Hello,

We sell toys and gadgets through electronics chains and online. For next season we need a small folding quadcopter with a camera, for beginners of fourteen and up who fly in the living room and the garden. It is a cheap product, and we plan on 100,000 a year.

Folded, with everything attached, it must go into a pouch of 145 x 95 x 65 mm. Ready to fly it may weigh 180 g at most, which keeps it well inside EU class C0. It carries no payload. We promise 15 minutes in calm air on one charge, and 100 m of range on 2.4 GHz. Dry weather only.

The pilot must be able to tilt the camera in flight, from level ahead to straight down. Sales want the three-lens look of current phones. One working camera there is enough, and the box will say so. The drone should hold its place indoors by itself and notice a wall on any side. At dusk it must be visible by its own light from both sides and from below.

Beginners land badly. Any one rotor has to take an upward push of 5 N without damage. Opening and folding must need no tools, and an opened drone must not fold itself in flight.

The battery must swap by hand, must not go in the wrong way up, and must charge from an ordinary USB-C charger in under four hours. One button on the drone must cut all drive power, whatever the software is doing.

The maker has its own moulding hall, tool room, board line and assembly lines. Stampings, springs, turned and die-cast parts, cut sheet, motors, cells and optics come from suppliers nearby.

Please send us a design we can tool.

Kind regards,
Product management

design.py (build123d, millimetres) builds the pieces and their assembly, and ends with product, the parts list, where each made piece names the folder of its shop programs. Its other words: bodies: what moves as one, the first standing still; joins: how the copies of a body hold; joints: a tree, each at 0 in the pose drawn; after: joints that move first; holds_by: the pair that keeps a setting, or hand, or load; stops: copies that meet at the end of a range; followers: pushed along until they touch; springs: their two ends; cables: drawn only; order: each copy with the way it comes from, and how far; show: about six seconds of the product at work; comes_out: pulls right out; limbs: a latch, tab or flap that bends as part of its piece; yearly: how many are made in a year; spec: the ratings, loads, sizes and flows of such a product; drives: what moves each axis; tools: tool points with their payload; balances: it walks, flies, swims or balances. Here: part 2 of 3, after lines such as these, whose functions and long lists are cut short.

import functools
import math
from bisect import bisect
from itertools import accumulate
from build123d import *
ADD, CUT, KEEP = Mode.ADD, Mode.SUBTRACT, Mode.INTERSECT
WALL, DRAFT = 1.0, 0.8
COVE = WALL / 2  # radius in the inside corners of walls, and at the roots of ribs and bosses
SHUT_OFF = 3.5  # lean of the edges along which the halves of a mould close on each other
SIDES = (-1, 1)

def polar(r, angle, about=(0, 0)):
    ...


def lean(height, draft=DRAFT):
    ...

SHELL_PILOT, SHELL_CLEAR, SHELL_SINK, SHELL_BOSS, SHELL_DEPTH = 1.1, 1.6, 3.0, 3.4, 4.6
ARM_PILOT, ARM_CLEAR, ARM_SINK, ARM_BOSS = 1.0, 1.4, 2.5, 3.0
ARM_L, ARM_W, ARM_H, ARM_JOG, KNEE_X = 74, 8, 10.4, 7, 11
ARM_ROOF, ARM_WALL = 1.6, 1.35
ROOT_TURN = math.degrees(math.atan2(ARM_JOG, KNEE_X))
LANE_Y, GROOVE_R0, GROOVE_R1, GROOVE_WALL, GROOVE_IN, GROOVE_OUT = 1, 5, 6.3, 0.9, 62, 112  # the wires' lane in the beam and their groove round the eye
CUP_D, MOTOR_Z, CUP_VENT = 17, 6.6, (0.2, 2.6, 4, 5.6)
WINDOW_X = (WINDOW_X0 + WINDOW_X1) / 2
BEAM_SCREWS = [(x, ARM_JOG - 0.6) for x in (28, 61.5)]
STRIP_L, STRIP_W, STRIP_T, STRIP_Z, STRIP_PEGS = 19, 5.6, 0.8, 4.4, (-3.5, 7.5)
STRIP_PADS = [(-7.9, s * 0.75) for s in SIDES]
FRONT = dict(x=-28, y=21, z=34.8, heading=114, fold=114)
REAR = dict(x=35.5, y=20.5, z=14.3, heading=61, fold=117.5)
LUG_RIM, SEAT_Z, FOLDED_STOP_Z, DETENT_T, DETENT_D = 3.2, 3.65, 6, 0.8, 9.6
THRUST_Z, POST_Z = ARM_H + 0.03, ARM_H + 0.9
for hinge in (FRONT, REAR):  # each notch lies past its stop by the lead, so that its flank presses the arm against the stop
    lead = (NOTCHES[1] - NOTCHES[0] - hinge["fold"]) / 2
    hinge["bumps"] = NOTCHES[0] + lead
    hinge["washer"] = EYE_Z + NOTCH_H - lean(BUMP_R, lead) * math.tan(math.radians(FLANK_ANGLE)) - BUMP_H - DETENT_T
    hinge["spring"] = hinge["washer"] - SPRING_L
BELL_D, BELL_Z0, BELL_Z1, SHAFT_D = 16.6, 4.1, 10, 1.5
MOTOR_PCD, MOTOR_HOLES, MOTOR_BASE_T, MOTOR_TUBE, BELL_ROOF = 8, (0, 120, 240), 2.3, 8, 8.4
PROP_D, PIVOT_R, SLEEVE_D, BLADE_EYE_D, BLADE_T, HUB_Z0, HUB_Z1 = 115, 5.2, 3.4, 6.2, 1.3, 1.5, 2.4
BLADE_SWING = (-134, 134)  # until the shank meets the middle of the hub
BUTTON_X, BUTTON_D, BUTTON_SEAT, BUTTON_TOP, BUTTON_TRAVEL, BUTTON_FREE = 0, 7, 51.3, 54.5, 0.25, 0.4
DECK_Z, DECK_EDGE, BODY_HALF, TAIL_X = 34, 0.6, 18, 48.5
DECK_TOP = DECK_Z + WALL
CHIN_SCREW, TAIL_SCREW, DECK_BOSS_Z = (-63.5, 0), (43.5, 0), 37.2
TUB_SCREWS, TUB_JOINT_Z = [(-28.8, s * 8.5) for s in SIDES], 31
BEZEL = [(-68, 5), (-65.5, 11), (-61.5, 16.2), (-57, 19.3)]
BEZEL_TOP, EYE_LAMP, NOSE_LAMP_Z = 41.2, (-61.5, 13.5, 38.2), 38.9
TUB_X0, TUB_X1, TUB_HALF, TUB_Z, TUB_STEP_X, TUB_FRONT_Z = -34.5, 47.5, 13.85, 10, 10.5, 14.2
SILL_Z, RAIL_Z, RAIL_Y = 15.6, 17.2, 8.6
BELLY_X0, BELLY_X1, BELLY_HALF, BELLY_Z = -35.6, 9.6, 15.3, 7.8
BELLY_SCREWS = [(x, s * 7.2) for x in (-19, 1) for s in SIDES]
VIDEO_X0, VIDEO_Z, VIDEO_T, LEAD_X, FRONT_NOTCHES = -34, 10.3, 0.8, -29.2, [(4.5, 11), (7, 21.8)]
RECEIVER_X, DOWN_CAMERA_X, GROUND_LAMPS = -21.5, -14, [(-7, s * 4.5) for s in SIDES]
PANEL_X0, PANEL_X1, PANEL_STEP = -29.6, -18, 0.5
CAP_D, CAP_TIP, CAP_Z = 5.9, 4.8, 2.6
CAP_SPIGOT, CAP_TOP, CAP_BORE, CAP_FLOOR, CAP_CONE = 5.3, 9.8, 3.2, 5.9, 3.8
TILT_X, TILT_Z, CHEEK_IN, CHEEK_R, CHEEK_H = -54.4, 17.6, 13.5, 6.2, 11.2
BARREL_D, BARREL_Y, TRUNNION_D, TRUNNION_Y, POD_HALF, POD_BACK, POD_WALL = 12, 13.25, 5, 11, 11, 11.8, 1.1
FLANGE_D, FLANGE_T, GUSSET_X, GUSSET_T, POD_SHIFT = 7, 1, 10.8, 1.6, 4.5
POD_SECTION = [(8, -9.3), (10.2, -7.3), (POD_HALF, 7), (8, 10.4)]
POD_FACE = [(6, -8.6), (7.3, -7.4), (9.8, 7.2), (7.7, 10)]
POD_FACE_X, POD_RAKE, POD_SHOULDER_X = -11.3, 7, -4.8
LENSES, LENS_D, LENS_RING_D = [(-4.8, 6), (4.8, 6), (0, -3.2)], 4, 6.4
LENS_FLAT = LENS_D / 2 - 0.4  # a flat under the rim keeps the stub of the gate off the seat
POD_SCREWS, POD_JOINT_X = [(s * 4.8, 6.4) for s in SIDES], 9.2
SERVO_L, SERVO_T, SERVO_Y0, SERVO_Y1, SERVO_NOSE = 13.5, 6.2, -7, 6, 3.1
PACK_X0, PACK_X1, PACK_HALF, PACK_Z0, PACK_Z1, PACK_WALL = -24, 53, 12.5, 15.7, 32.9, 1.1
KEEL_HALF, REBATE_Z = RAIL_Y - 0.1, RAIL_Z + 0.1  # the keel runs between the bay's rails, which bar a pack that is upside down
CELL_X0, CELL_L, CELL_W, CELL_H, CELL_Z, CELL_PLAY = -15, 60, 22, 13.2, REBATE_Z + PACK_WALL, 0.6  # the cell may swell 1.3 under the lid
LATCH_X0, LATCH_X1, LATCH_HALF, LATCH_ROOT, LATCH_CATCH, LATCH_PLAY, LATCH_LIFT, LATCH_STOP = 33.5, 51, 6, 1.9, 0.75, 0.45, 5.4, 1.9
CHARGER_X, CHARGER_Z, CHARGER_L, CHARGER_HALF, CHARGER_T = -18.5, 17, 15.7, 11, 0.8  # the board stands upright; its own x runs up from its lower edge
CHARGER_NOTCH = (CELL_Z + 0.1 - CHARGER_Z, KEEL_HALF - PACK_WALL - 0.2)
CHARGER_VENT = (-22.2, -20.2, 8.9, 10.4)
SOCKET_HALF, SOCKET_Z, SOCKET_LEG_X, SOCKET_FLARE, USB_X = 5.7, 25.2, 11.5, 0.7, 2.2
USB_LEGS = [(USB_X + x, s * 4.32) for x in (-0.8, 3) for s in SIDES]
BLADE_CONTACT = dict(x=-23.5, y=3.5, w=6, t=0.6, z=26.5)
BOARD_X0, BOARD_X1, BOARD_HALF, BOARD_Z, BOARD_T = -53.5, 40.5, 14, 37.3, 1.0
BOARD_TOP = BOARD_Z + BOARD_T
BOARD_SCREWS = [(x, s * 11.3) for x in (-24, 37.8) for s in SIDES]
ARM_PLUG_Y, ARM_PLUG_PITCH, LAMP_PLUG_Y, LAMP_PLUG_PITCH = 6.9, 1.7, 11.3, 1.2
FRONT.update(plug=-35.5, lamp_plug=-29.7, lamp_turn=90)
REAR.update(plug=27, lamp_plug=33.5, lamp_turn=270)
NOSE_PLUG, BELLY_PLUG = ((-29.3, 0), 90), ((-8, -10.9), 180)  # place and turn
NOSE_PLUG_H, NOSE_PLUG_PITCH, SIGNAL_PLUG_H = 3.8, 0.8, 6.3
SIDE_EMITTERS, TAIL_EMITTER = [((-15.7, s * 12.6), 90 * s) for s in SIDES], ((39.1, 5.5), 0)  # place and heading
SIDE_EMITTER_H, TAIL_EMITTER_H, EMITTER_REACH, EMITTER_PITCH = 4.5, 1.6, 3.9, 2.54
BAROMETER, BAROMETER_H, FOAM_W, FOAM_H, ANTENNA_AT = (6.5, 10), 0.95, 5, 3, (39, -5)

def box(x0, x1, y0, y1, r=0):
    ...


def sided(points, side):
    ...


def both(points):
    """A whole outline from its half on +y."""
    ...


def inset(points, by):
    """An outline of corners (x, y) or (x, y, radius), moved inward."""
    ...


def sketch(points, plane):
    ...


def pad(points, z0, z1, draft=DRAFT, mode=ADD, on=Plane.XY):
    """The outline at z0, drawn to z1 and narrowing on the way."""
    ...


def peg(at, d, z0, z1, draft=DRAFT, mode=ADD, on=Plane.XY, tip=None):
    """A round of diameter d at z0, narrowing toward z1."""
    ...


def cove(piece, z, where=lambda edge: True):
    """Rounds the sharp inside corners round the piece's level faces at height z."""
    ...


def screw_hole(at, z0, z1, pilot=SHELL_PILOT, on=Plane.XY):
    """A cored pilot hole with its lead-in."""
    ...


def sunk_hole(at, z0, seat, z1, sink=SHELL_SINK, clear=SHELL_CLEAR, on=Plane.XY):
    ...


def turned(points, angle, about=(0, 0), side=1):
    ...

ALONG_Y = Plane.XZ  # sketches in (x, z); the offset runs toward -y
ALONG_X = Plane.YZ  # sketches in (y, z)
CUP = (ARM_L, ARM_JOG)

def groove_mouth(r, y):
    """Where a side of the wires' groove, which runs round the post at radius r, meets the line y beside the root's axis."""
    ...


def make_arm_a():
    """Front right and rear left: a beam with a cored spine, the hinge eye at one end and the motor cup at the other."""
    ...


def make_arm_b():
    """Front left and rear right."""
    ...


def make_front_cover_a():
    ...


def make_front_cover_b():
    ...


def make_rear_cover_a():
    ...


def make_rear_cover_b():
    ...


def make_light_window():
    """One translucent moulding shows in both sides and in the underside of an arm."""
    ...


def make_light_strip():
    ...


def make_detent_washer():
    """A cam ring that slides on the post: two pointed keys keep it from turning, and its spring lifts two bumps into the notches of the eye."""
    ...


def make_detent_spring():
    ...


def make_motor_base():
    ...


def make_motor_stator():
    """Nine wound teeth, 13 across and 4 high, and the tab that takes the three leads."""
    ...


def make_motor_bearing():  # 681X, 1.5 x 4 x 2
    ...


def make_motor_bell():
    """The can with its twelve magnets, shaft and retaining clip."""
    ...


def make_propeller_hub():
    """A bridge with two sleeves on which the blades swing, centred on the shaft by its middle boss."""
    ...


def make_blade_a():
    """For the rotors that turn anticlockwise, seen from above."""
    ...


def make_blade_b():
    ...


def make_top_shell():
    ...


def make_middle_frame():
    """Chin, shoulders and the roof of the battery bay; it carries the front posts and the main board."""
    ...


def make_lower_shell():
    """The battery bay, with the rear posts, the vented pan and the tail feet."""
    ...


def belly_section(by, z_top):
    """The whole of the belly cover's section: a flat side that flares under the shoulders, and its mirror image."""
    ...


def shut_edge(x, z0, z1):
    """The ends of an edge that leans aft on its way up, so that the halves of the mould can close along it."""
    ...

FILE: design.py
def make_belly_cover():
    """The housing of the video board, with two cheeks that carry the camera pod."""
    wall, low, high = WALL + 0.1, TILT_Z - CHEEK_H / 2, TILT_Z + CHEEK_H / 2
    with BuildPart() as belly:
        pad(belly_section(0, DECK_Z), BELLY_X0 - 1, BELLY_X1 + 2, 0, on=ALONG_X)
        with BuildPart():  # above the cheek a panel of each side stands proud, and dies away toward the shoulder and the tail
            loft([sketch(belly_section(by, DECK_Z), ALONG_X.offset(x)) for by, x in ((-PANEL_STEP, PANEL_X0 - 0.5), (0.05, PANEL_X1))], ruled=True)
            pad(box(PANEL_X0, PANEL_X1, -20, 20), high, DECK_Z, -DRAFT, KEEP)
        pad([(BELLY_X0, BELLY_Z + 1), (-28.5, BELLY_Z - 0.01), (5, BELLY_Z - 0.01), *shut_edge(BELLY_X1, BELLY_Z + 1.3, DECK_Z + 1), *shut_edge(BELLY_X0 + 2.7, high, DECK_Z + 1)[::-1], (BELLY_X0 - 0.2, high)], -20, 20, 0, KEEP, ALONG_Y)
        with BuildPart(mode=CUT):
            pad(belly_section(wall, DECK_Z + 1), BELLY_X0 - 2, BELLY_X1 + 2, 0, on=ALONG_X)
            pad([(BELLY_X0 - 2, high), (BELLY_X0 + WALL - 0.05, high), (BELLY_X0 + WALL + 0.1, BELLY_Z + 1.9), (-28.5, BELLY_Z + WALL), (5, BELLY_Z + WALL), (BELLY_X1 - WALL, BELLY_Z + 2.1), (BELLY_X1 - WALL + 0.1, TUB_Z + 1),
                 (BELLY_X1 + 2, TUB_Z + 1), (BELLY_X1 + 2, 40), (BELLY_X0 - 2, 40)], -20, 20, 0, KEEP, ALONG_Y)
        for half, floor in FRONT_NOTCHES:  # the pod's leads are laid in from above, and its screws are driven over the wall
            pad(box(BELLY_X0 - 1, BELLY_X0 + 2, -half, half), floor, high + 1, -DRAFT, CUT)
        for s in SIDES:
            side = ALONG_Y if s < 0 else Plane((0, 0, 0), x_dir=(1, 0, 0), z_dir=(0, 1, 0))
            at = (TILT_X, -s * TILT_Z)
            tilt = lean(8, 0.6)
            inner = [(CHEEK_IN + tilt, TILT_Z - 8), (CHEEK_IN, TILT_Z), (CHEEK_IN + tilt, TILT_Z + 8)]
            with BuildPart():
                pad([(TILT_X + 1.1, low), (BELLY_X0 + 1, low), (BELLY_X0 + 1, high), *shut_edge(TILT_X + 1, TILT_Z, high)[::-1]], -20, 20, 0, on=ALONG_Y)
                pad([(s * y, z) for y, z in (*inner, (BELLY_HALF + tilt, TILT_Z + 8), (BELLY_HALF - tilt, TILT_Z - 8))], -70, -30, 0, KEEP, ALONG_X)
            for z in (low, high):  # the cheek thickens toward its root
                pad(sided([(TILT_X + GUSSET_X, CHEEK_IN + 0.1), (BELLY_X0 + 0.5, CHEEK_IN - GUSSET_T), (BELLY_X0 + 0.5, CHEEK_IN + 1), (TILT_X + GUSSET_X, CHEEK_IN + 1)], s), TILT_Z, z, 0.6)
            for d, out in ((2 * CHEEK_R, BELLY_HALF - 0.8), (8.8, BELLY_HALF - 0.4), (6.6, BELLY_HALF - 0.05)):  # the steps round the pivot cap
                with BuildPart():
                    peg(at, d, CHEEK_IN - 1, BELLY_HALF + 1, 0, on=side)
                    pad(box(TILT_X, TILT_X + 2, at[1] - min(d, CHEEK_H) / 2, at[1] + min(d, CHEEK_H) / 2), CHEEK_IN - 1, BELLY_HALF + 1, 0, on=side)
                    pad([(s * y, z) for y, z in (*inner, (out - tilt, TILT_Z + 8), (out, TILT_Z), (out - tilt, TILT_Z - 8))], -70, -30, 0, KEEP, ALONG_X)
            peg(at, TRUNNION_D, CHEEK_IN + 0.5, TRUNNION_Y + FLANGE_T / 2, 0, on=side)
            with BuildPart():  # the pod closes round this flange, and ties the two cheeks together
                peg(at, FLANGE_D, TRUNNION_Y, TRUNNION_Y + FLANGE_T, 0, on=side)
                pad([(s * (TRUNNION_Y + y), TILT_Z + z) for y, z in ((0, 0), (tilt, 8), (FLANGE_T - tilt, 8), (FLANGE_T, 0), (FLANGE_T - tilt, -8), (tilt, -8))], -70, -30, 0, KEEP, ALONG_X)
            for x, y, d, z in ((3, 12, 4.2, 5.3), (-3, 9.6, 2.4, 6.6)):
                peg((x, s * y), d, BELLY_Z + 0.5, z, 6)
        pad(box(TILT_X - 2, TILT_X + 2, -TRUNNION_Y - 0.1, 1.8 - TRUNNION_Y), TILT_Z - 0.6, TILT_Z + 0.6, 0)  # the tongue that holds the servo's horn
        peg((RECEIVER_X, 0), CAP_SPIGOT + 2 * WALL + 0.1, BELLY_Z + 0.5, CAP_TOP)
        for at in BELLY_SCREWS[:2]:  # ribs take a landing on the cap to the screws
            pad([(RECEIVER_X - 0.5, 0), (RECEIVER_X + 0.5, 0), (at[0] + 0.5, at[1]), (at[0] - 0.5, at[1])], BELLY_Z + 0.5, CAP_TOP)
        peg((RECEIVER_X, 0), CAP_SPIGOT + 0.1, BELLY_Z - 0.1, CAP_TOP, 0, CUT)
        peg((DOWN_CAMERA_X, 0), 5.4, BELLY_Z, BELLY_Z + 1.2, mode=CUT, tip=4.2)
        for at in GROUND_LAMPS:
            peg(at, 2.3, BELLY_Z, BELLY_Z + 2, 0, CUT)
        for at in BELLY_SCREWS:
            peg(at, 5, BELLY_Z + 0.5, VIDEO_Z)
            sunk_hole(at, BELLY_Z - 0.1, VIDEO_Z - WALL, VIDEO_Z)
    return belly.part


def make_receiver_cap():
    """Black, but clear to infrared. The conical hollow in its tip is a mirror that turns level echoes from all round up to the receiver; its rim is the belly's foot."""
    with BuildPart() as cap:
        peg((0, 0), CAP_D, BELLY_Z, CAP_Z, tip=CAP_TIP)
        peg((0, 0), CAP_SPIGOT, BELLY_Z, CAP_TOP - 0.3, 0)
        peg((0, 0), CAP_SPIGOT, CAP_TOP - 0.3, CAP_TOP, tip=CAP_SPIGOT - 0.6)
        peg((0, 0), CAP_BORE, CAP_FLOOR, CAP_TOP, -0.6, CUT)
        peg((0, 0), CAP_CONE, CAP_Z, CAP_Z + CAP_CONE / 2 - 0.1, mode=CUT, tip=0.2)
    return cap.part


def make_nose_bezel():
    """The sunken mask under the brow, with its struts and lamp sockets."""
    x, y, z = EYE_LAMP
    with BuildPart() as bezel:
        front = [*sided(BEZEL, -1)[::-1], *BEZEL]
        back = [(px + b, py * k) for (px, py), b, k in zip(front, (1.1, 1.4, 1.2, 1.1, 1.1, 1.2, 1.4, 1.1), (0.96, 0.975, 0.97, 0.95, 0.95, 0.97, 0.975, 0.96))]
        pad(front + back[::-1], DECK_TOP, BEZEL_TOP, 0)
        for s in SIDES:
            pad(sided(box(BEZEL[-1][0], -55.9, 18.5, 21.4), s), DECK_TOP, BEZEL_TOP, 0)
            with BuildPart():
                pad([(s * 9.7, DECK_TOP), (s * 11.2, DECK_TOP), (s * 8.1, 40.2), (s * 6.6, 40.2)], -64, -73, 0.6, on=ALONG_X)
                pad([(-68.2, DECK_TOP), (-64.9, DECK_TOP), (-66.3, 40.2), (-68, 40.2), (-71.2, 39.5), (-71.2, 38.6)], -20, 20, 0, KEEP, ALONG_Y)
            pad(box(s * 17.05, s * 18.2, DECK_TOP, 40.5), -58.4, -63.5, 0.6, on=ALONG_X)
            peg((s * y, z), 5.2, x - 1.2, x - 3.6, on=ALONG_X)
            peg((s * y, z), 5.2, x - 1.2, x, 0, on=ALONG_X)
            peg((s * y, z), 3.15, x + 0.1, x - 5, -DRAFT, CUT, ALONG_X)
            peg((s * y, z), 4, x, x + 3, 0, CUT, ALONG_X)
        pad([(-55.9 - COVE, DECK_TOP), (-55.9, DECK_TOP), (-55.9, DECK_TOP + COVE)], -25, 25, 0, CUT, ALONG_Y)  # clears the roots of the ribs that back it
        peg((0, NOSE_LAMP_Z), 2.15, -70, -66, 0, CUT, ALONG_X)
    return bezel.part


def make_power_button():
    """It stands on the switch, with its flange clear of the hood."""
    flange = BUTTON_SEAT - BUTTON_FREE
    with BuildPart() as button:
        peg((0, 0), BUTTON_D, flange, BUTTON_TOP)
        chamfer(button.edges().group_by(Axis.Z)[-1], 0.4)
        peg((0, 0), BUTTON_D + 2, flange - WALL, flange, 0)
        peg((0, 0), BUTTON_D - 2, flange - WALL, BUTTON_TOP - WALL, mode=CUT)
        peg((0, 0), 2.4, BUTTON_TOP - 0.5, BOARD_TOP + 1.5)
    return button.part


# ---------------------------------------------------------------- camera pod

def pod_outline(half, by=0):
    return inset([(y, z, 1.2) for y, z in half] + [(-y, z, 1.2) for y, z in half[::-1]], by)


def face_plane(depth=0):
    return Plane((POD_FACE_X + depth, 0, 0), x_dir=(0, 1, 0), z_dir=(math.cos(math.radians(POD_RAKE)), 0, math.sin(math.radians(POD_RAKE))))


def lens_x(z):
    """Where the seat of a lens lies behind the raked face."""
    return POD_FACE_X - z * math.tan(math.radians(POD_RAKE)) + 1.3


def pod_barrels(way, by=0):
    """Half of the round pivot housing on each side, or the room that lies inside it."""
    with BuildPart() as barrels:
        tilt = lean(8)
        peg((0, 0), BARREL_D - 2 * by, -15, 15, 0, on=ALONG_Y)
        pad([(0, by - BARREL_Y), (0, BARREL_Y - by), (way * 8, BARREL_Y - by - tilt), (way * 8, by + tilt - BARREL_Y)], -8, 8, 0, KEEP)
    return barrels.part


def make_pod_front():
    pockets = [[(1.2, 2.6), (3.5, 1.9), (8.1, 3.4), (8.4, 7), (7, 9), (1.2, 9)], [(0, 1.9), (5.9, -1), (5.9, -7.4), (-5.9, -7.4), (-5.9, -1)]]
    pockets = [[(*p, 0.8) for p in outline] for outline in (pockets[0], [(-y, z) for y, z in pockets[0]], pockets[1])]
    with BuildPart() as pod:
        loft([sketch(pod_outline(POD_SECTION), ALONG_X), sketch(pod_outline(POD_SECTION, 0.1), ALONG_X.offset(POD_SHOULDER_X)), sketch(pod_outline(POD_FACE), face_plane())], ruled=True)
        add(pod_barrels(-1))
        loft([sketch(pod_outline(POD_SECTION, POD_WALL), ALONG_X), sketch(pod_outline(POD_SECTION, POD_WALL + 0.1), ALONG_X.offset(POD_SHOULDER_X + 0.2)), sketch(pod_outline(POD_FACE, 0.85), face_plane(2.4))], ruled=True, mode=CUT)
        add(pod_barrels(-1, POD_WALL), mode=CUT)
        peg((0, 0), TRUNNION_D + 0.2, -15, 15, 0, CUT, ALONG_Y)
        for outline in pockets:
            pad(outline, -0.01, 1.1, 20, CUT, face_plane())
        for y, z in LENSES:
            x = lens_x(z)
            peg((y, z), LENS_RING_D - 0.4 * (z > 0), x + 1, x - 1.2, 4, on=ALONG_X)
            peg((y, z), LENS_D + 0.16, x, x - 2, 0, CUT, ALONG_X)
            peg((y, z), LENS_D + 0.9, x - 0.85, x - 2, -5, CUT, ALONG_X)  # the step in the ring
        x = lens_x(LENSES[2][1])
        peg(LENSES[2], 3.1, x - 1, x + 4, 0, CUT, ALONG_X)
        pad(box(-2.62, 2.62, LENSES[2][1] - 2.62, LENSES[2][1] + 2.62), x + 4, x + 1, mode=CUT, on=ALONG_X)  # seat of the camera
        for at in POD_SCREWS:
            peg(at, ARM_BOSS + 0.4, -10.1, POD_JOINT_X, 0.6, on=ALONG_X)
            screw_hole(at, POD_JOINT_X, POD_JOINT_X - 3.7, ARM_PILOT, ALONG_X)
        for y in (SERVO_Y0 + 2, SERVO_Y1 - 2):  # ribs that clamp the servo
            pad(box(y - 0.6, y + 0.6, -2, 2.5), -9.5, -SERVO_NOSE, 0.5, on=ALONG_X)
    return pod.part


POD_TAIL = [(6.5, -6), (8.7, -4.5), (9.4, 6.5), (7.4, 9.3)]


def make_pod_back():
    with BuildPart() as pod:
        loft([sketch(pod_outline(POD_SECTION), ALONG_X), sketch(pod_outline(POD_SECTION, 0.15), ALONG_X.offset(7)), sketch(pod_outline(POD_TAIL), ALONG_X.offset(POD_BACK))], ruled=True)
        add(pod_barrels(1))
        loft([sketch(pod_outline(POD_SECTION, POD_WALL), ALONG_X), sketch(pod_outline(POD_SECTION, POD_WALL + 0.15), ALONG_X.offset(6.7)), sketch(pod_outline(POD_TAIL, 0.7), ALONG_X.offset(POD_BACK - WALL))], ruled=True, mode=CUT)
        add(pod_barrels(1, POD_WALL), mode=CUT)
        peg((0, 0), TRUNNION_D + 0.2, -15, 15, 0, CUT, ALONG_Y)
        servo = box(SERVO_Y0, SERVO_Y1, -SERVO_T / 2, SERVO_T / 2)
        pad(inset(servo, -1.3), POD_BACK - 0.7, 6.5, on=ALONG_X)  # the servo's pocket
        pad(inset(servo, -0.1), 6.5, SERVO_L - SERVO_NOSE, mode=CUT, on=ALONG_X)
        pad(box(SERVO_Y1 - 1, SERVO_Y1 + 2, -1.5, 1.5), 6, SERVO_L - SERVO_NOSE, mode=CUT, on=ALONG_X)
        for at in POD_SCREWS:
            peg(at, 4.4, POD_BACK - 0.7, POD_JOINT_X, 0.6, on=ALONG_X)
            sunk_hole(at, POD_BACK, POD_JOINT_X + 1.1, POD_JOINT_X, ARM_SINK, ARM_CLEAR, ALONG_X)
        pad(box(-3.4, 3.4, -7.7, -4.5), 13, 7.1, mode=CUT, on=ALONG_X)  # lets the servo's plug and the camera's lead out
    return pod.part


def make_lens():
    """A domed window. Its hollow back leaves it without power, so the camera keeps its focus; the two upper ones are dummies."""
    with BuildPart() as lens:
        with BuildSketch(Plane.XZ):
            with BuildLine():
                Line((0, 1.4), (0, 0.3))
                RadiusArc((0, 0.3), (1.5, 0), 3.9)
                Polyline((1.5, 0), (LENS_D / 2, 0), (LENS_D / 2, 0.9))
                RadiusArc((LENS_D / 2, 0.9), (0, 1.4), -4.25)
            make_face()
        revolve()
        pad(box(-LENS_D, -LENS_FLAT, -LENS_D, LENS_D), 0, 2, 0, CUT)
    return lens.part


def make_front_camera():
    with BuildPart() as camera:
        pad(box(-2.5, 2.5, -2.5, 2.5), -3.6, 0, 0)
        peg((0, 0), 2.9, 0, 0.9, 0)
        peg((0, 0), 1.6, 0.9, -2.4, 0, CUT)
    return camera.part


def make_servo_case():
    with BuildPart() as servo:
        pad(box(-SERVO_NOSE, SERVO_L - SERVO_NOSE, SERVO_Y0, SERVO_Y1), -SERVO_T / 2, SERVO_T / 2, 0)
        peg((0, 0), 5.6, -SERVO_Y0, 1.2 - SERVO_Y0, 0, on=ALONG_Y)
        peg((0, 0), 2.7, -2 - SERVO_Y0, 2 - SERVO_Y0, 0, CUT, ALONG_Y)
    return servo.part


def make_servo_horn():
    with BuildPart() as horn:
        peg((0, 0), 2.6, -1.9 - SERVO_Y0, 1.4 - SERVO_Y0, 0, on=ALONG_Y)
        peg((0, 0), 4.8, 1.3 - SERVO_Y0, TRUNNION_Y - 0.2, 0, on=ALONG_Y)
        pad(box(-3, 3, -TRUNNION_Y, 2.1 - TRUNNION_Y), -0.66, 0.66, 0, CUT)
    return horn.part


# ---------------------------------------------------------------- battery

def pack_outline():
    return both([(PACK_X0, PACK_HALF, 1), (PACK_X1, PACK_HALF, 2.5)])


def rebate_outline(side):
    """What lies beside the keel, whose nose is tapered to find the gap between the rails."""
    return sided([(PACK_X0 - 3, KEEL_HALF - 2), (PACK_X0 + 3, KEEL_HALF), (PACK_X1 + 3, KEEL_HALF), (PACK_X1 + 3, PACK_HALF + 3), (PACK_X0 - 3, PACK_HALF + 3)], side)


def make_battery_case():
    floor, catch_x, back = PACK_Z0 + PACK_WALL, TUB_X1 - lean(DECK_Z - SILL_Z) - WALL - LATCH_PLAY, CHARGER_X - CHARGER_T
    with BuildPart() as case:
        pad(pack_outline(), PACK_Z1, PACK_Z0, 0.6)
        for s in SIDES:
            pad(rebate_outline(s), REBATE_Z, PACK_Z0, -0.6, CUT)
        with BuildPart(mode=CUT):
            pad([(x, y, max(r, 0.8)) for x, y, r in inset(pack_outline(), PACK_WALL)], PACK_Z1, floor, 0.6)
            for s in SIDES:
                pad(inset(rebate_outline(s), -PACK_WALL), CELL_Z, floor, -0.6, CUT)
        for z in (floor, REBATE_Z, CELL_Z):
            cove(case, z)
        pad(box(PACK_X0 - 1, PACK_X0 + 2, -SOCKET_HALF - 0.7, SOCKET_HALF + 0.7), PACK_Z1, SOCKET_Z - 0.1, SHUT_OFF, CUT)
        pad(box(PACK_X0 + 1.35, CHARGER_X - 0.6, -4.7, 4.7, 1), PACK_Z0, floor + COVE, 0, CUT)  # the charging socket's mouth
        gap, root = LATCH_HALF + 1, PACK_Z0 + LATCH_ROOT
        pad([(LATCH_X0 - 9, floor), (LATCH_X0 - 3, root), (LATCH_X0, root), (catch_x - 1.5, floor)], -KEEL_HALF + 0.5, KEEL_HALF - 0.5, 0, on=ALONG_Y)  # the latch is thickest at its root: 4 N on the pad
        pad([(LATCH_X0, gap), (LATCH_X1 + 0.7, gap), (LATCH_X1 + 0.7, -gap), (LATCH_X0, -gap), (LATCH_X0, -LATCH_HALF), (LATCH_X1 - 0.3, -LATCH_HALF), (LATCH_X1 - 0.3, LATCH_HALF), (LATCH_X0, LATCH_HALF)], PACK_Z0, root, 0, CUT)
        pad([(catch_x - 2.9, PACK_Z0), (catch_x - 0.6, SILL_Z - LATCH_CATCH), (catch_x, SILL_Z - LATCH_CATCH), (catch_x, PACK_Z0)], -LATCH_HALF, LATCH_HALF, 0, on=ALONG_Y)  # barb
        pad([(LATCH_X1 - 2.6, PACK_Z0), (LATCH_X1 - 2.1, PACK_Z0 - 2), (LATCH_X1 - 0.5, PACK_Z0 - 2), (LATCH_X1 - 0.3, PACK_Z0)], -LATCH_HALF, LATCH_HALF, 0, on=ALONG_Y)  # thumb pad
        for s in SIDES:
            pad(sided(box(back - 1.2, CHARGER_X + 1.2, 5.6, KEEL_HALF - 0.5), s), floor - 0.3, CHARGER_Z, 0)  # a saddle for the charger's lower edge
            for x in (back - 1.2, CHARGER_X + 0.07):
                pad(sided(box(x, x + 1.13, 5.6, KEEL_HALF - 0.5), s), CHARGER_Z, CELL_Z, 0)
            pad(sided(box(CHARGER_X + 0.02, CELL_X0 - CELL_PLAY, 10, PACK_HALF - 0.6), s), CELL_Z - 0.3, 30, 0.5)
            pad(sided(box(*CHARGER_VENT), s), floor, CELL_Z + COVE, 0, CUT)
            pad(sided(box(CELL_X0 + CELL_L + CELL_PLAY, CELL_X0 + CELL_L + CELL_PLAY + 1.3, 7.6, PACK_HALF - 0.6), s), CELL_Z - 0.3, 26, 0.6)
        for y in (-7.5, -4.5, -1.5, 1.5, 4.5, 7.5):  # finger grip
            pad(box(PACK_X1 - 0.5, PACK_X1 + 0.6, y - 0.6, y + 0.6), PACK_Z1, 22, 0.6)
    return case.part


def make_battery_lid():
    back = CHARGER_X - CHARGER_T
    with BuildPart() as lid:
        pad(pack_outline(), PACK_Z1, PACK_Z1 + WALL, 2)
        tongue = inset(both([(CELL_X0 + CELL_L, PACK_HALF), (PACK_X1, PACK_HALF, 2.5)]), PACK_WALL + 0.1)
        pad(tongue, PACK_Z1, PACK_Z1 - 1, 3)
        pad(inset(tongue, PACK_WALL), PACK_Z1 - 1, PACK_Z1, 0, CUT)
        for outline in (box(LATCH_X1 - 2.6, LATCH_X1 - 1.35, -3, 3), box(LATCH_X1 - 4.2, LATCH_X1 + 0.2, -0.65, 0.65)):  # a post that stops the latch before it is overbent
            pad(outline, PACK_Z1, PACK_Z0 + PACK_WALL + LATCH_STOP, 0.6)
        for s in SIDES:
            pad(sided(box(PACK_X0 + 1.2, back - 0.05, 7.2, 8.3), s), PACK_Z1, PACK_Z1 - 1, 3)  # lips for the charger's upper edge
            pad(sided(box(CHARGER_X + 0.05, CHARGER_X + 1.2, 7.2, PACK_HALF - 1.2), s), PACK_Z1, PACK_Z1 - 1, 3)
            pad(sided(box(*CHARGER_VENT), s), PACK_Z1, PACK_Z1 + WALL, 0, CUT)
        pad(box(PACK_X0 - 1, back, -SOCKET_HALF - 0.2, SOCKET_HALF + 0.2), PACK_Z1 - 1, PACK_Z1 + 1, 0, CUT)
    return lid.part


def make_cell():
    with BuildPart() as cell:
        pad(box(-CELL_W / 2, CELL_W / 2, 0, CELL_H, 1.5), 0, CELL_L, 0, on=ALONG_X)
    return cell.part


def charger_outline():
    x, y = CHARGER_NOTCH
    return both([(0, y), (x, y, 0.6), (x, CHARGER_HALF), (CHARGER_L, CHARGER_HALF)])


def make_charger_board():
    with BuildPart() as board:
        pad(charger_outline(), 0, CHARGER_T, 0)
        for s in SIDES:
            peg((SOCKET_LEG_X, s * BLADE_CONTACT["y"]), 1.6, 0, CHARGER_T, 0, CUT)
        with BuildSketch():
            with Locations(*USB_LEGS):
                SlotOverall(1.2, 0.6)
        extrude(amount=CHARGER_T, mode=CUT)
    return board.part


def make_battery_socket():
    """A block with two sprung sockets for the blades, each behind a funnel; its legs pass through the charger board."""
    c, back = BLADE_CONTACT, CHARGER_X - CHARGER_T
    with BuildPart() as socket:
        pad(box(PACK_X0 + 0.1, back, -SOCKET_HALF, SOCKET_HALF), SOCKET_Z, PACK_Z1, 0)
        pad(box(PACK_X0 + 0.1, back - 0.1, -SOCKET_HALF, SOCKET_HALF), PACK_Z1, PACK_Z1 + 0.8, 0)
        for y in (-c["y"], c["y"]):
            pad(box(PACK_X0, PACK_X0 + 3.9, y - c["t"] / 2, y + c["t"] / 2), c["z"] - 0.5, PACK_Z1 + 1, 0, CUT)
            pad(turned(both([(0, c["t"] / 2 + SOCKET_FLARE), (1.5, c["t"] / 2)]), 0, (PACK_X0, y)), c["z"] - 0.5, PACK_Z1 + 1, 0, CUT)
            peg((y, CHARGER_Z + SOCKET_LEG_X), 1.4, back, CHARGER_X + 0.3, 0, on=ALONG_X)
    return socket.part


def make_charge_socket():  # USB-C receptacle: a mouth of 8.34 x 2.56, 6.2 deep, round a tongue of 6.69 x 0.7
    with BuildPart() as socket:
        pad(box(-4.47, 4.47, 0, 3.16, 1.5), -3.4, 3.4, 0, on=ALONG_X)
        pad(box(-4.17, 4.17, 0.3, 2.86, 1.2), -3.4, 2.8, 0, CUT, ALONG_X)
        pad(box(-3.345, 3.345, 1.23, 1.93), -1.65, 2.8, 0, on=ALONG_X)
    return socket.part


def contact_outline():
    """A blade with a lead-in and two legs that are soldered into the main board."""
    c = BLADE_CONTACT
    w, low, top = c["w"] / 2, c["z"] - BOARD_Z, BOARD_T + 0.6
    return [(-w, low, 0.3), (w - 1.2, low, 0.3), (w, low + 1.2, 0.3), (w, 0), (2.2, 0), (2.2, top, 0.3), (1, top, 0.3), (1, 0), (-1, 0), (-1, top, 0.3), (-2.2, top, 0.3), (-2.2, 0), (-w, 0)]


def make_battery_contact():
    with BuildPart() as contact:
        pad(contact_outline(), 0, BLADE_CONTACT["t"], 0)
    return contact.part


# ---------------------------------------------------------------- electronics

CONTACT_HOLES = [(BLADE_CONTACT["x"] + dx, s * BLADE_CONTACT["y"]) for s in SIDES for dx in (-1.6, 1.6)]


def emitter_holes(at, heading):
    return [polar(EMITTER_PITCH / 2, heading + 90 * s, at) for s in SIDES]


def make_main_board():
    with BuildPart() as board:
        pad(box(BOARD_X0, BOARD_X1, -BOARD_HALF, BOARD_HALF, 1.5), 0, BOARD_T, 0)
        for at in BOARD_SCREWS:
            peg(at, ARM_CLEAR, 0, BOARD_T, 0, CUT)
        for at in CONTACT_HOLES:
            peg(at, 1.5, 0, BOARD_T, 0, CUT)
        for emitter in (*SIDE_EMITTERS, TAIL_EMITTER):
            for at in emitter_holes(*emitter):
                peg(at, 0.9, 0, BOARD_T, 0, CUT)
        peg(ANTENNA_AT, 0.6, 0, BOARD_T, 0, CUT)
    return board.part


# Every plug is pressed in from above. The soldered socket and its removable plug are one solid

def make_arm_plug():  # Hirose DF65, three ways; the wires leave toward +x
    with BuildPart() as plug:
        pad(box(-2.6, 2.6, -4.2, 4.2), 0, 1.4, 0)
        pad(box(-2.2, 2.6, -3.3, 3.3), 1.4, 1.8, 0)
    return plug.part


def make_lamp_plug():  # JST ACH, two ways; the wires leave toward -y
    with BuildPart() as plug:
        pad(box(-2.1, 2.1, -2.15, 2.15), 0, 1.1, 0)
        pad(box(-1.5, 1.5, -2.15, 1.7), 1.1, 1.4, 0)
    return plug.part


def make_signal_plug():  # JST SH, six ways; the wires leave upward
    with BuildPart() as plug:
        pad(box(-4, 4, -1, 1.9), 0, 4.25, 0)
        pad(box(-3.5, 3.5, -0.95, 1.85), 4.25, SIGNAL_PLUG_H, 0)
    return plug.part


def make_nose_plug():  # JST SUR, six ways; the wires leave upward. Neither it nor the belly's SH mates with the other's socket
    with BuildPart() as plug:
        pad(box(-3.4, 3.4, -0.9, 1), 0, 2.3, 0)
        pad(box(-2.9, 2.9, -0.7, 0.7), 2.3, NOSE_PLUG_H, 0)
    return plug.part


def make_switch_body():
    with BuildPart() as switch:
        pad(box(-2.6, 2.6, -2.6, 2.6, 0.8), 0, 1, 0)
        peg((0, 0), 2.1, 0.75 - BUTTON_TRAVEL, 1, 0, CUT)
    return switch.part


def make_switch_plunger():
    with BuildPart() as plunger:
        peg((0, 0), 2, 0.75, 1.5, 0)
    return plunger.part


def make_barometer():
    with BuildPart() as sensor:
        pad(box(-1.25, 1.25, -1, 1), 0, BAROMETER_H, 0)
    return sensor.part


def make_barometer_foam():
    with BuildPart() as foam:
        pad(box(-FOAM_W / 2, FOAM_W / 2, -FOAM_W / 2, FOAM_W / 2, 0.5), 0, FOAM_H, 0)
    return foam.part


def make_video_board():
    """With the connectors of the camera's flex and of the servo, and the socket of the belly's lead."""
    socket = make_signal_plug()
    with BuildPart() as board:
        pad(box(VIDEO_X0, 4, -12, 12, 1), 0, VIDEO_T, 0)
        for at in BELLY_SCREWS:
            peg(at, SHELL_CLEAR, 0, VIDEO_T, 0, CUT)
        pad(box(-16, -3, -5, 5), VIDEO_T, VIDEO_T + 1.8, 0)
        pad(box(VIDEO_X0 + 0.3, VIDEO_X0 + 2.7, -4.8, 1.2), VIDEO_T, VIDEO_T + 1, 0)
        pad(box(LEAD_X, LEAD_X + 6, 4.6, 9.6), VIDEO_T, VIDEO_T + 2.9, 0)
        with Locations(Location((LEAD_X + 0.45, 0, VIDEO_T), (0, 0, 90))):
            add(socket)
    return board.part


def make_down_camera():
    with BuildPart() as camera:
        pad(box(-3, 3, -3, 3), -1.2, 0, 0)
        peg((0, 0), 4, -1.2, -2.2, 0)
    return camera.part


def dome_lamp(d, length):
    with BuildPart() as lamp:
        peg((0, 0), d, 0, length, 0)
        fillet(lamp.edges().group_by(Axis.Z)[-1], d / 2 - 0.1)
    return lamp.part


def make_ground_lamp():
    return dome_lamp(2, 3.1)


def make_infrared_receiver():
    return dome_lamp(3, 3.6)


def make_infrared_emitter():
    with BuildPart() as emitter:
        add(dome_lamp(2, 2))
        pad(box(-1.3, 1.3, -1.3, 1.3), -1.2, 0, 0)
    return emitter.part


def bent_emitter(height):
    """A 3 mm LED that looks along +x, on legs that are bent down into the main board."""
    leg = [(-0.25, -BOARD_T - 0.6), (0.25, -BOARD_T - 0.6), (0.25, height - 0.25, 0.5), (EMITTER_REACH, height - 0.25), (EMITTER_REACH, height + 0.25), (-0.25, height + 0.25, 1)]
    with BuildPart() as emitter:
        peg((0, height), 3, EMITTER_REACH, EMITTER_REACH + 5.2, 0, on=ALONG_X)
        fillet(emitter.edges().group_by(Axis.X)[-1], 1.4)
        peg((0, height), 3.8, EMITTER_REACH, EMITTER_REACH + 1, 0, on=ALONG_X)
        for s in SIDES:
            pad(leg, s * EMITTER_PITCH / 2 - 0.25, s * EMITTER_PITCH / 2 + 0.25, 0, on=ALONG_Y)
    return emitter.part


def make_side_emitter():
    return bent_emitter(SIDE_EMITTER_H)


def make_tail_emitter():
    return bent_emitter(TAIL_EMITTER_H)


def make_headlight():
    with BuildPart() as lamp:
        add(dome_lamp(3, 5.2))
        peg((0, 0), 3.8, 0, 1, 0)
        pad(box(-0.25, 0.25, -1.5, 1.5), -4, 0, 0)
    return lamp.part


def screw(d, length, head_d, head_h, point):
    with BuildPart() as part:
        peg((0, 0), head_d, 0, head_h, 0)
        chamfer(part.edges().group_by(Axis.Z)[-1], head_h * 0.3)
        for angle in (0, 90):
            pad(turned(box(-head_d * 0.28, head_d * 0.28, -0.18, 0.18), angle), head_h * 0.35, head_h, 0, CUT)
        peg((0, 0), d, 0, point - length, 0)
        peg((0, 0), d, point - length, -length, tip=d * (0.2 if point > 0.5 else 0.75))
    return part.part


def make_shell_screw():
    return screw(1.4, 5, 2.7, 1.16, 1.12)


def make_cover_screw():
    return screw(1.2, 4, 2.3, 1.0, 0.96)


def make_motor_screw():
    return screw(1.6, 3, 3.2, 1.3, 0.19)


def make_blade_screw():
    return screw(1.6, 4, 3.2, 0.5, 0.19)


# ---------------------------------------------------------------- places

def on_board(at, turn=0):
    return Location((*at, BOARD_TOP), (0, 0, turn))


class Arm:
    """One corner of the quadcopter; hand is 1 for an A arm and -1 for a B arm."""

    def __init__(self, name, hinge, side):
        self.name, self.hinge, self.side = name, hinge, side
        self.hand = side if hinge is FRONT else -side
        self.pivot = (hinge["x"], side * hinge["y"], hinge["z"])
        self.place = Location(self.pivot, (0, 0, side * hinge["heading"]))
        self.motor = self.at(*CUP, MOTOR_Z)
        self.detent = self.at(0, 0, hinge["washer"]) * Rot(0, 0, self.hand * hinge["bumps"])
        self.hub = self.motor * Pos(0, 0, BELL_Z1)
        self.blades = [self.hub * Rot(0, 0, 90 * s) * Pos(PIVOT_R, 0, 0) for s in SIDES]
        self.plug, self.lamp_plug = (hinge["plug"], side * ARM_PLUG_Y), ((hinge["lamp_plug"], side * LAMP_PLUG_Y), hinge["lamp_turn"])

    def at(self, x, y, z):
        return self.place * Pos(x, self.hand * y, z)

    def point(self, x, y, z):
        return list(self.at(x, y, z).position)


ARMS = [Arm("front left", FRONT, -1), Arm("front right", FRONT, 1), Arm("rear left", REAR, -1), Arm("rear right", REAR, 1)]
FL, FR, RL, RR = ARMS
UP, FORWARD = Rot(180, 0, 0), Rot(0, -90, 0)  # turn a piece's +z downward, or toward the nose
POD, CHARGER = Pos(TILT_X, 0, TILT_Z), Pos(CHARGER_X, 0, CHARGER_Z) * FORWARD

if __name__ == "__main__":
    arm_a, arm_b, blade_a, blade_b = make_arm_a(), make_arm_b(), make_blade_a(), make_blade_b()

    window, strip, washer, spring, hub = make_light_window(), make_light_strip(), make_detent_washer(), make_detent_spring(), make_propeller_hub()
    motor_base, stator, bearing, bell = make_motor_base(), make_motor_stator(), make_motor_bearing(), make_motor_bell()
    lens, contact, arm_plug, lamp_plug = make_lens(), make_battery_contact(), make_arm_plug(), make_lamp_plug()
    ground_lamp, headlight, side_emitter = make_ground_lamp(), make_headlight(), make_side_emitter()
    shell_screw, cover_screw, motor_screw, blade_screw = make_shell_screw(), make_cover_screw(), make_motor_screw(), make_blade_screw()
    assembly = Compound(children=[
        Location() * make_middle_frame(),  # Middle frame-1
        Location() * make_top_shell(),  # Top shell-1
        Location() * make_lower_shell(),  # Lower shell-1
        Location() * make_belly_cover(),  # Belly cover-1
        Location() * make_nose_bezel(),  # Nose bezel-1
        Pos(BUTTON_X, 0, 0) * make_power_button(),  # Power button-1
        *[a.place * arm_a for a in (FR, RL)],  # Arm A
        *[a.place * arm_b for a in (FL, RR)],  # Arm B
        FR.place * make_front_cover_a(),  # Front cover A-1
        FL.place * make_front_cover_b(),  # Front cover B-1
        RL.place * make_rear_cover_a(),  # Rear cover A-1
        RR.place * make_rear_cover_b(),  # Rear cover B-1
        *[a.at(0, ARM_JOG, 0) * Pos(0, -ARM_JOG, 0) * window for a in ARMS],  # Light window
        *[a.at(WINDOW_X, ARM_JOG, STRIP_Z + STRIP_T) * UP * strip for a in ARMS],  # Light strip
        *[a.detent * washer for a in ARMS],  # Detent washer
        *[a.at(0, 0, a.hinge["spring"]) * spring for a in ARMS],  # Detent spring
        *[a.motor * motor_base for a in ARMS],  # Motor base
        *[a.motor * stator for a in ARMS],  # Motor stator
        *[a.motor * Pos(0, 0, z) * bearing for a in ARMS for z in (0, MOTOR_TUBE - 2)],  # Motor bearing
        *[a.motor * bell for a in ARMS],  # Motor bell
        *[a.hub * hub for a in ARMS],  # Propeller hub
        *[place * blade_a for a in (FR, RL) for place in a.blades],  # Blade A
        *[place * blade_b for a in (FL, RR) for place in a.blades],  # Blade B
        POD * make_pod_front(),  # Pod front-1
        POD * make_pod_back(),  # Pod back-1
        *[POD * Pos(lens_x(z), y, z) * FORWARD * lens for y, z in LENSES],  # Lens
        POD * Pos(lens_x(LENSES[2][1]) + 1, *LENSES[2]) * FORWARD * make_front_camera(),  # Front camera-1
        POD * make_servo_case(),  # Servo case-1
        POD * make_servo_horn(),  # Servo horn-1
        Location() * make_battery_case(),  # Battery case-1
        Location() * make_battery_lid(),  # Battery lid-1
        Pos(CELL_X0, 0, CELL_Z) * make_cell(),  # Cell-1
        CHARGER * make_charger_board(),  # Charger board-1
        Location() * make_battery_socket(),  # Battery socket-1
        CHARGER * Pos(USB_X, 0, CHARGER_T) * make_charge_socket(),  # Charge socket-1
        Pos(0, 0, BOARD_Z) * make_main_board(),  # Main board-1
        *[Location((BLADE_CONTACT["x"], s * BLADE_CONTACT["y"] + BLADE_CONTACT["t"] / 2, BOARD_Z), (90, 0, 0)) * contact for s in SIDES],  # Battery contact
        *[on_board(a.plug) * arm_plug for a in ARMS],  # Arm plug
        *[on_board(*a.lamp_plug) * lamp_plug for a in ARMS],  # Lamp plug
        on_board(*NOSE_PLUG) * make_nose_plug(),  # Nose plug-1
        on_board(*BELLY_PLUG) * make_signal_plug(),  # Signal plug-1
        *[on_board(*place) * side_emitter for place in SIDE_EMITTERS],  # Side emitter
        on_board(*TAIL_EMITTER) * make_tail_emitter(),  # Tail emitter-1
        Pos(BUTTON_X, 0, BOARD_TOP) * make_switch_body(),  # Switch body-1
        Pos(BUTTON_X, 0, BOARD_TOP) * make_switch_plunger(),  # Switch plunger-1
        Pos(*BAROMETER, BOARD_TOP) * make_barometer(),  # Barometer-1
        Pos(*BAROMETER, BOARD_TOP + BAROMETER_H) * make_barometer_foam(),  # Barometer foam-1
        Pos(0, 0, VIDEO_Z) * make_video_board(),  # Video board-1
        Pos(DOWN_CAMERA_X, 0, VIDEO_Z) * make_down_camera(),  # Down camera-1
        *[Pos(*at, VIDEO_Z) * UP * ground_lamp for at in GROUND_LAMPS],  # Ground lamp
        Pos(RECEIVER_X, 0, VIDEO_Z) * UP * make_infrared_receiver(),  # Infrared receiver-1
        Pos(RECEIVER_X, 0, 0) * make_receiver_cap(),  # Receiver cap-1
        Pos(BEZEL[0][0] + 1.1, 0, NOSE_LAMP_Z) * FORWARD * make_infrared_emitter(),  # Infrared emitter-1
        *[Pos(EYE_LAMP[0] + 1, s * EYE_LAMP[1], EYE_LAMP[2]) * FORWARD * headlight for s in SIDES],  # Headlight
        *[a.at(0, 0, POST_Z - 1.2) * UP * shell_screw for a in ARMS],  # Shell screw
        *[Pos(*at, DECK_BOSS_Z - WALL) * UP * shell_screw for at in (CHIN_SCREW, TAIL_SCREW)],  # Shell screw
        *[Pos(*at, TUB_JOINT_Z - WALL) * UP * shell_screw for at in TUB_SCREWS],  # Shell screw
        *[Pos(*at, VIDEO_Z - WALL) * UP * shell_screw for at in BELLY_SCREWS],  # Shell screw
        *[a.at(*at, 1.3) * UP * cover_screw for a in ARMS for at in BEAM_SCREWS],  # Cover screw
        *[POD * Pos(POD_JOINT_X + 1.1, *at) * FORWARD * UP * cover_screw for at in POD_SCREWS],  # Cover screw
        *[Pos(*at, BOARD_TOP) * cover_screw for at in BOARD_SCREWS],  # Cover screw
        *[a.at(*polar(MOTOR_PCD / 2, angle, CUP), MOTOR_Z - WALL) * UP * motor_screw for a in ARMS for angle in MOTOR_HOLES],  # Motor screw
        *[place * Pos(0, 0, HUB_Z1) * blade_screw for a in ARMS for place in a.blades],  # Blade screw
    ])

BLACK, GUNMETAL = "#17171a plastic", "#3c3d42 plastic"
MOTOR = "brushless outrunner motor 1304, 4500 rpm/V, 0.22 ohm, 3.7 V 4.2 A, with plugged lead"
SERVO = "micro servo 1.7 g, 3.7 V, 0.02 N m, with slotted horn"
VIDEO = "Wi-Fi video module 3.7 V 0.3 A with optical-flow camera, lamps, infrared receiver and servo socket"
EMITTER = "infrared LED 940 nm, 1.3 V 50 mA 0.065 W, 120 degree beam, "
SWITCH = "tact switch TL3342, 5.2 x 5.2 x 1.5, 1.6 N"


def moulded(name, material="ABS", finish=BLACK, **more):
    return {name: {"folder": name.lower().replace(" ", "_"), "material": material, "finish": finish, **more}}


def bought(name, what, finish, grams, **more):
    return {name: {"bought": what, "finish": finish, "grams": grams, **more}}


def tapped(at, z0, z1):
    return {"male": False, "d": 1.6, "pitch": 0.35, "from": [*at, z0], "to": [*at, z1]}


def numbers(name, first, count):
    return [f"{name}-{first + k}" for k in range(count)]


for k, a in enumerate(ARMS):
    letter, n = "A" if a.hand > 0 else "B", 1 if a.hinge is FRONT else 2
    a.beam, a.cover = f"Arm {letter}-{n}", f"{'Front' if a.hinge is FRONT else 'Rear'} cover {letter}-1"
    a.shell = "Middle frame-1" if a.hinge is FRONT else "Lower shell-1"
    a.window, a.strip, a.washer, a.spring, a.base, a.coils, a.bell, a.bridge, a.post_screw = (
        f"{name}-{k + 1}" for name in ("Light window", "Light strip", "Detent washer", "Detent spring", "Motor base", "Motor stator", "Motor bell", "Propeller hub", "Shell screw"))
    a.bearings, a.blade_copies, a.blade_screws = numbers("Motor bearing", 2 * k + 1, 2), numbers(f"Blade {letter}", 2 * n - 1, 2), numbers("Blade screw", 2 * k + 1, 2)
    a.cover_screws, a.motor_screws = numbers("Cover screw", 2 * k + 1, 2), numbers("Motor screw", 3 * k + 1, 3)
    a.blades_folded = {f"{a.name} blade {i + 1}": 90 * s for i, s in enumerate(SIDES)}


def folded_first(a):
    """The blades lie along their arm, and a rear arm folds before the front one on its side."""
    rear = RL if a.side < 0 else RR
    return a.blades_folded if a.hinge is REAR else {**rear.blades_folded, f"{rear.name} fold": REAR["fold"], **a.blades_folded}


def arm_joints(a):
    """The detent holds 70 N mm at either end of the fold; the rotor's reaction and the arm's weight ask 12."""
    yield {"name": f"{a.name} fold", "type": "hinge", "on": "frame", "moves": f"{a.name} arm", "at": a.pivot, "axis": [0, 0, -a.hand], "range": [0, a.hinge["fold"]],
           "after": folded_first(a), "holds_by": [a.washer, a.beam], "lifted": True}
    yield {"name": f"{a.name} detent", "type": "slide", "on": "frame", "moves": f"{a.name} washer", "at": a.detent.position, "axis": [0, 0, -1], "range": [0, a.hinge["washer"] - SEAT_Z]}
    yield {"name": f"{a.name} rotor", "type": "hinge", "on": f"{a.name} arm", "moves": f"{a.name} bell", "at": a.motor.position, "axis": [0, 0, a.hand]}
    for i, place in enumerate(a.blades):
        yield {"name": f"{a.name} blade {i + 1}", "type": "hinge", "on": f"{a.name} bell", "moves": f"{a.name} blade {i + 1}", "at": place.position, "axis": [0, 0, 1], "range": sorted(a.hand * v for v in BLADE_SWING), "holds_by": "load"}


def arm_steps(a):
    return {"group": f"{a.name} arm", "steps": [
        {"put": [a.beam]},
        {"put": [a.base, a.coils, *a.bearings, a.bell], "from": [0, 0, 1], "travel": 8},  # its plug goes first, through the cup's floor, and its lead is laid into the lane from below
        {"put": a.motor_screws, "from": [0, 0, -1], "travel": 14},
        {"put": [a.strip], "from": [0, 0, -1], "travel": 10},
        {"put": [a.window], "from": [0, 0, -1], "travel": 10},
        {"put": [a.cover], "from": [0, 0, -1], "travel": 10},
        {"put": a.cover_screws, "from": [0, 0, -1], "travel": 40}]}


def wire(d, colour, *points):
    return {"d": d, "finish": f"{colour} plastic", "through": [[body, list(p[:3]), *([list(p[3])] if len(p) > 3 else [])] for body, way in points for p in way]}


def in_arm(a, *points):
    """Points, some with a direction, in the axes of an arm."""
    return f"{a.name} arm", [(*a.point(*p[:3]), *[tuple(a.at(*way).position - a.place.position) for way in p[3:]]) for p in points]


def in_body(side, *points):
    """Points, some with a direction, as they lie on the right side."""
    return "frame", [(p[0], side * p[1], p[2], *sided(p[3:], side)) for p in points]


def in_pod(*points):
    return "camera", [(TILT_X + p[0], p[1], TILT_Z + p[2], *p[3:]) for p in points]


AHEAD, ASTERN, RIGHT, LEFT, RISING, FALLING = (-1, 0, 0), (1, 0, 0), (0, 1, 0), (0, -1, 0), (0, 0, 1), (0, 0, -1)
WIRE_Y = (LANE_Y + ARM_W / 2 - ARM_WALL) / 2


def bend(centre, start, way, turn, rise=(0, 0, 0)):
    """Points with their directions on an arc about centre, which leaves start along way; rise is added over the whole turn."""
    u, steps = Vector(start) - Vector(centre), round(turn / 45)
    v, climb = Vector(way).normalized() * u.length, Vector(rise) / math.radians(turn)
    return [(*(Vector(centre) + u * math.cos(t) + v * math.sin(t) + climb * t), tuple(v * math.cos(t) - u * math.sin(t) + climb)) for t in (math.radians(turn) * k / steps for k in range(steps + 1))]


def round_eye(z, aside=0):
    """From the lane, through the knee, and along the groove outside the eye."""
    r, y = (GROOVE_R0 + GROOVE_R1) / 2 + aside, WIRE_Y + aside
    knee = (KNEE_X - y * math.tan(math.radians(ROOT_TURN / 2)), ARM_JOG + y, z, (*polar(-1, ROOT_TURN / 2), 0))
    mouth = (*turned([groove_mouth(r + 0.12, y)], ROOT_TURN)[0], z, (*polar(-1, ROOT_TURN + GROOVE_IN / 2 - 45), 0))
    return [(16, ARM_JOG + y, z, AHEAD), knee, mouth, *[(*polar(r, ROOT_TURN + angle), z, (*polar(1, ROOT_TURN + angle + 90), 0)) for angle in (GROOVE_IN, GROOVE_OUT)]]


def motor_wires(a):
    """Three phases, one above the other, to a loop under the hood that gives for the fold."""
    for k in range(3):
        z, y, x = 6.05 + 1.1 * k, ARM_PLUG_Y + ARM_PLUG_PITCH * (1 - k), a.plug[0] + 2.6
        beam = [(ARM_L - 5.8, ARM_JOG + 0.9 * k - 0.3, 7.2 + 0.5 * k, (-1, 0.3 - 0.15 * k, -0.2 + 0.1 * k)), *[(u, ARM_JOG + WIRE_Y, z, AHEAD) for u in (62, 30)], *round_eye(z)]
        if a.hinge is FRONT:
            loop = bend((-24.5, (15.3 + y) / 2, 41.1 + 1.1 * k), (-24.5, 15.3, 41.1 + 1.1 * k), ASTERN, 180, (0, 0, -0.9 * k))
        else:
            up = 36.2 + 1.3 * k
            loop = [(30.4 + 1.15 * k, 15, 26.3, RISING), *bend((up, 12, 37.8), (up, 15.4, 37.8), RISING, 90), *bend((up + y - 12, 12, 41.2), (up, 12, 41.2), LEFT, 90, (0, 0, -1.2))[1:]]
        yield wire(1.1, "black", in_arm(a, *beam), in_body(a.side, *loop, (x, y, BOARD_TOP + 1, AHEAD)))


def strip_wires(a):
    """From the underside of the light strip, beneath the phases, to a plug of their own."""
    for (u, v), colour in zip(STRIP_PADS, ("black", "dark grey")):
        k = math.copysign(1, v)
        y, x, out, z = LAMP_PLUG_Y + k * LAMP_PLUG_PITCH / 2, a.hinge["lamp_plug"], 15.3 - 0.3 * k, BOARD_TOP + 0.8
        beam = [(WINDOW_X + u, ARM_JOG + v, STRIP_Z, (-1, 0.3, -0.6)), (29.5, ARM_JOG + WIRE_Y + 0.27 * k, 3.9, AHEAD), (20.5, ARM_JOG + WIRE_Y + 0.27 * k, 5.22, AHEAD), *round_eye(5.22, 0.27 * k)]
        if a.hinge is FRONT:
            loop = [*bend((-22, (out + y) / 2, 39.9), (-22, out, 39.9), ASTERN, 180), (x + 2.15, y, z, AHEAD)]
        else:
            down = x - 3.75
            loop = [*bend((32.5, out - 0.5, 22.7), (32.5, out - 0.5, 19.6), AHEAD, 90), *bend((down, (out + y) / 2, z + 1.6), (down, out, z + 1.6), RISING, 180),
                    *bend((x - 2.15, y, z + 1.6), (down, y, z + 1.6), FALLING, 90)[1:]]
        yield wire(0.5, colour, in_arm(a, *beam), in_body(a.side, *loop))


def nose_wire(way, colour, *start):
    x, y, top = NOSE_PLUG[0][0], way * NOSE_PLUG_PITCH, BOARD_TOP + NOSE_PLUG_H
    return wire(0.4, colour, ("frame", [*start, (x - 2.5, y, top + 2.5, ASTERN), (x, y, top, FALLING)]))


def belly_wire(way, colour):
    """From its plug round the edge of the main board and under it, then down in coils, which draw out when the belly is off."""
    (x, y), top, under, step = BELLY_PLUG[0], BOARD_TOP + SIGNAL_PLUG_H, DECK_TOP + 1.2, 0.45 * way
    down = [(x + way, y - 0.45, top, RISING), (x + way, y - 2.6, top + 2.2, LEFT), (x + way, y - 4.7, top, FALLING), (x + step, y - 4.7, under + 1.7, FALLING), (x + step, y - 3, under, RIGHT)]
    along = [(x - 7, -5.6 + step, under, AHEAD), (PACK_X0 - 1, -5.6 + step, under, AHEAD), (LEAD_X - 0.5, -3.2 + step, under - 0.3, (-0.7, 0.5, -0.5))]
    coil = [(LEAD_X + 3 * math.cos(t), -4.4 * math.sin(t), 32.3 + step - 0.6 * (t - math.pi), (-3 * math.sin(t), -4.4 * math.cos(t), -0.6)) for t in (k * math.pi / 2 for k in range(2, 12))]
    return wire(0.4, colour, ("frame", [*down, *along, *coil, (LEAD_X + 2.6, 1.4 - 0.4 * way, 22.2 + step), (LEAD_X, -way, VIDEO_Z + VIDEO_T + SIGNAL_PLUG_H, FALLING)]))


def tilt_loop(y):
    """Up and down behind the pod, so that it may tilt, and in through the belly's notch."""
    return [(-40.7, y, 14, RISING), *bend((-39.1, y, 21), (-40.7, y, 21), RISING, 180), *bend((-35.8, y, 13.5), (-37.5, y, 13.5), FALLING, 90)]


NOSE_WIRES = [nose_wire(s * way, colour, (EYE_LAMP[0] + 5, s * (EYE_LAMP[1] + leg), EYE_LAMP[2], (1, 0, 0.6)), (-46, s * (way + 5), 44.5)) for s in SIDES for leg, way, colour in ((1.2, 2.5, "red"), (-1.2, 1.5, "black"))]
NOSE_WIRES += [nose_wire(way, colour, (BEZEL[0][0] + 1.8, -1.3, NOSE_LAMP_Z + way, (0.5, -1, 0)), (-62.5, -3.6, NOSE_LAMP_Z + 0.6 + way), (-46, way - 1, 44.5)) for way, colour in ((-0.5, "white"), (0.5, "black"))]
BELLY_LEAD = [belly_wire(2.5 - k, colour) for k, colour in enumerate(("red", "black", "white", "orange", "green", "yellow"))]
SERVO_WIRES = [wire(0.5, colour, in_pod((8, SERVO_Y1, 0.55 * way, (-0.3, 1, 0)), (6 - 0.4 * way, 8.2 + 0.4 * way, -1.4), (4.4 - 0.55 * way, 7.2 + 0.3 * way, -5), (6.4 + 0.3 * way, y + 0.8, -5.9 - 0.3 * way), (11.8, y, -5.6, ASTERN)),
                    ("frame", [*tilt_loop(y), (LEAD_X, 7.1 + way, VIDEO_Z + VIDEO_T + 1.5, ASTERN)]))
               for way, y, colour in ((1, 2.9, "orange"), (0, 2.3, "red"), (-1, 1.7, "brown"))]
CAMERA_FLEX = wire(0.3, "brown", in_pod((lens_x(LENSES[2][1]) + 4.6, -1, -5, (1, 0, -0.3)), (2, -1.2, -6.2), (11.8, -1.2, -5.6, ASTERN)),
                   ("frame", [*tilt_loop(-1.2), (VIDEO_X0 + 0.3, -1.4, VIDEO_Z + VIDEO_T + 0.5, ASTERN)]))
CELL_LEADS = [wire(1.4, colour, ("battery", [(CELL_X0 - 0.7, -s * 5.5, 22.6, (0, s, -0.4)), (x, s * 1.2, 19.9, (0, s, 0)),
                                             *bend((x, s * 4.3, 24.2), (x, s * 4.3, 19.9), (0, s, 0), 180, (CHARGER_X + 1 - x, 0, 0))]))
              for s, x, colour in ((-1, CELL_X0 - 0.9, "black"), (1, CHARGER_X + 1, "red"))]  # 25 long, and laid in a loop between the cell and the charger
ANTENNA = wire(0.5, "white", ("frame", [(*ANTENNA_AT, BOARD_TOP, RISING), (38, -2.5, 43), (25, -4, 47), (12, -8, 49)]))  # a quarter wave: its far end is open

KNOCK = 5  # newtons at the tip of one arm: three times the flying weight
BOARD_PARTS = [*numbers("Arm plug", 1, 4), *numbers("Lamp plug", 1, 4), "Nose plug-1", "Signal plug-1", *numbers("Side emitter", 1, 2), "Tail emitter-1", "Barometer-1"]
SPIN = {f"{a.name} rotor": 1440 for a in ARMS}
product = {
    "name": "Folding camera quadcopter",
    "yearly": 100000,
    "pieces": {
        **moulded("Top shell"), **moulded("Middle frame"), **moulded("Lower shell"), **moulded("Belly cover"), **moulded("Nose bezel"), **moulded("Power button"),
        **moulded("Arm A"), **moulded("Arm B"), **moulded("Front cover A"), **moulded("Front cover B"), **moulded("Rear cover A"), **moulded("Rear cover B"),
        **moulded("Light window", "PC", "#e3a0f0 plastic"), **moulded("Detent washer", "acetal (POM)"),
        "Detent spring": {"folder": "detent_spring", "material": "spring steel", "finish": "zinc steel"},
        **moulded("Propeller hub", "PA6"), **moulded("Blade A", "PA6"), **moulded("Blade B", "PA6"),
        **moulded("Pod front", finish=GUNMETAL), **moulded("Pod back"),
        **moulded("Lens", "acrylic", "#3b62b5 plastic"),
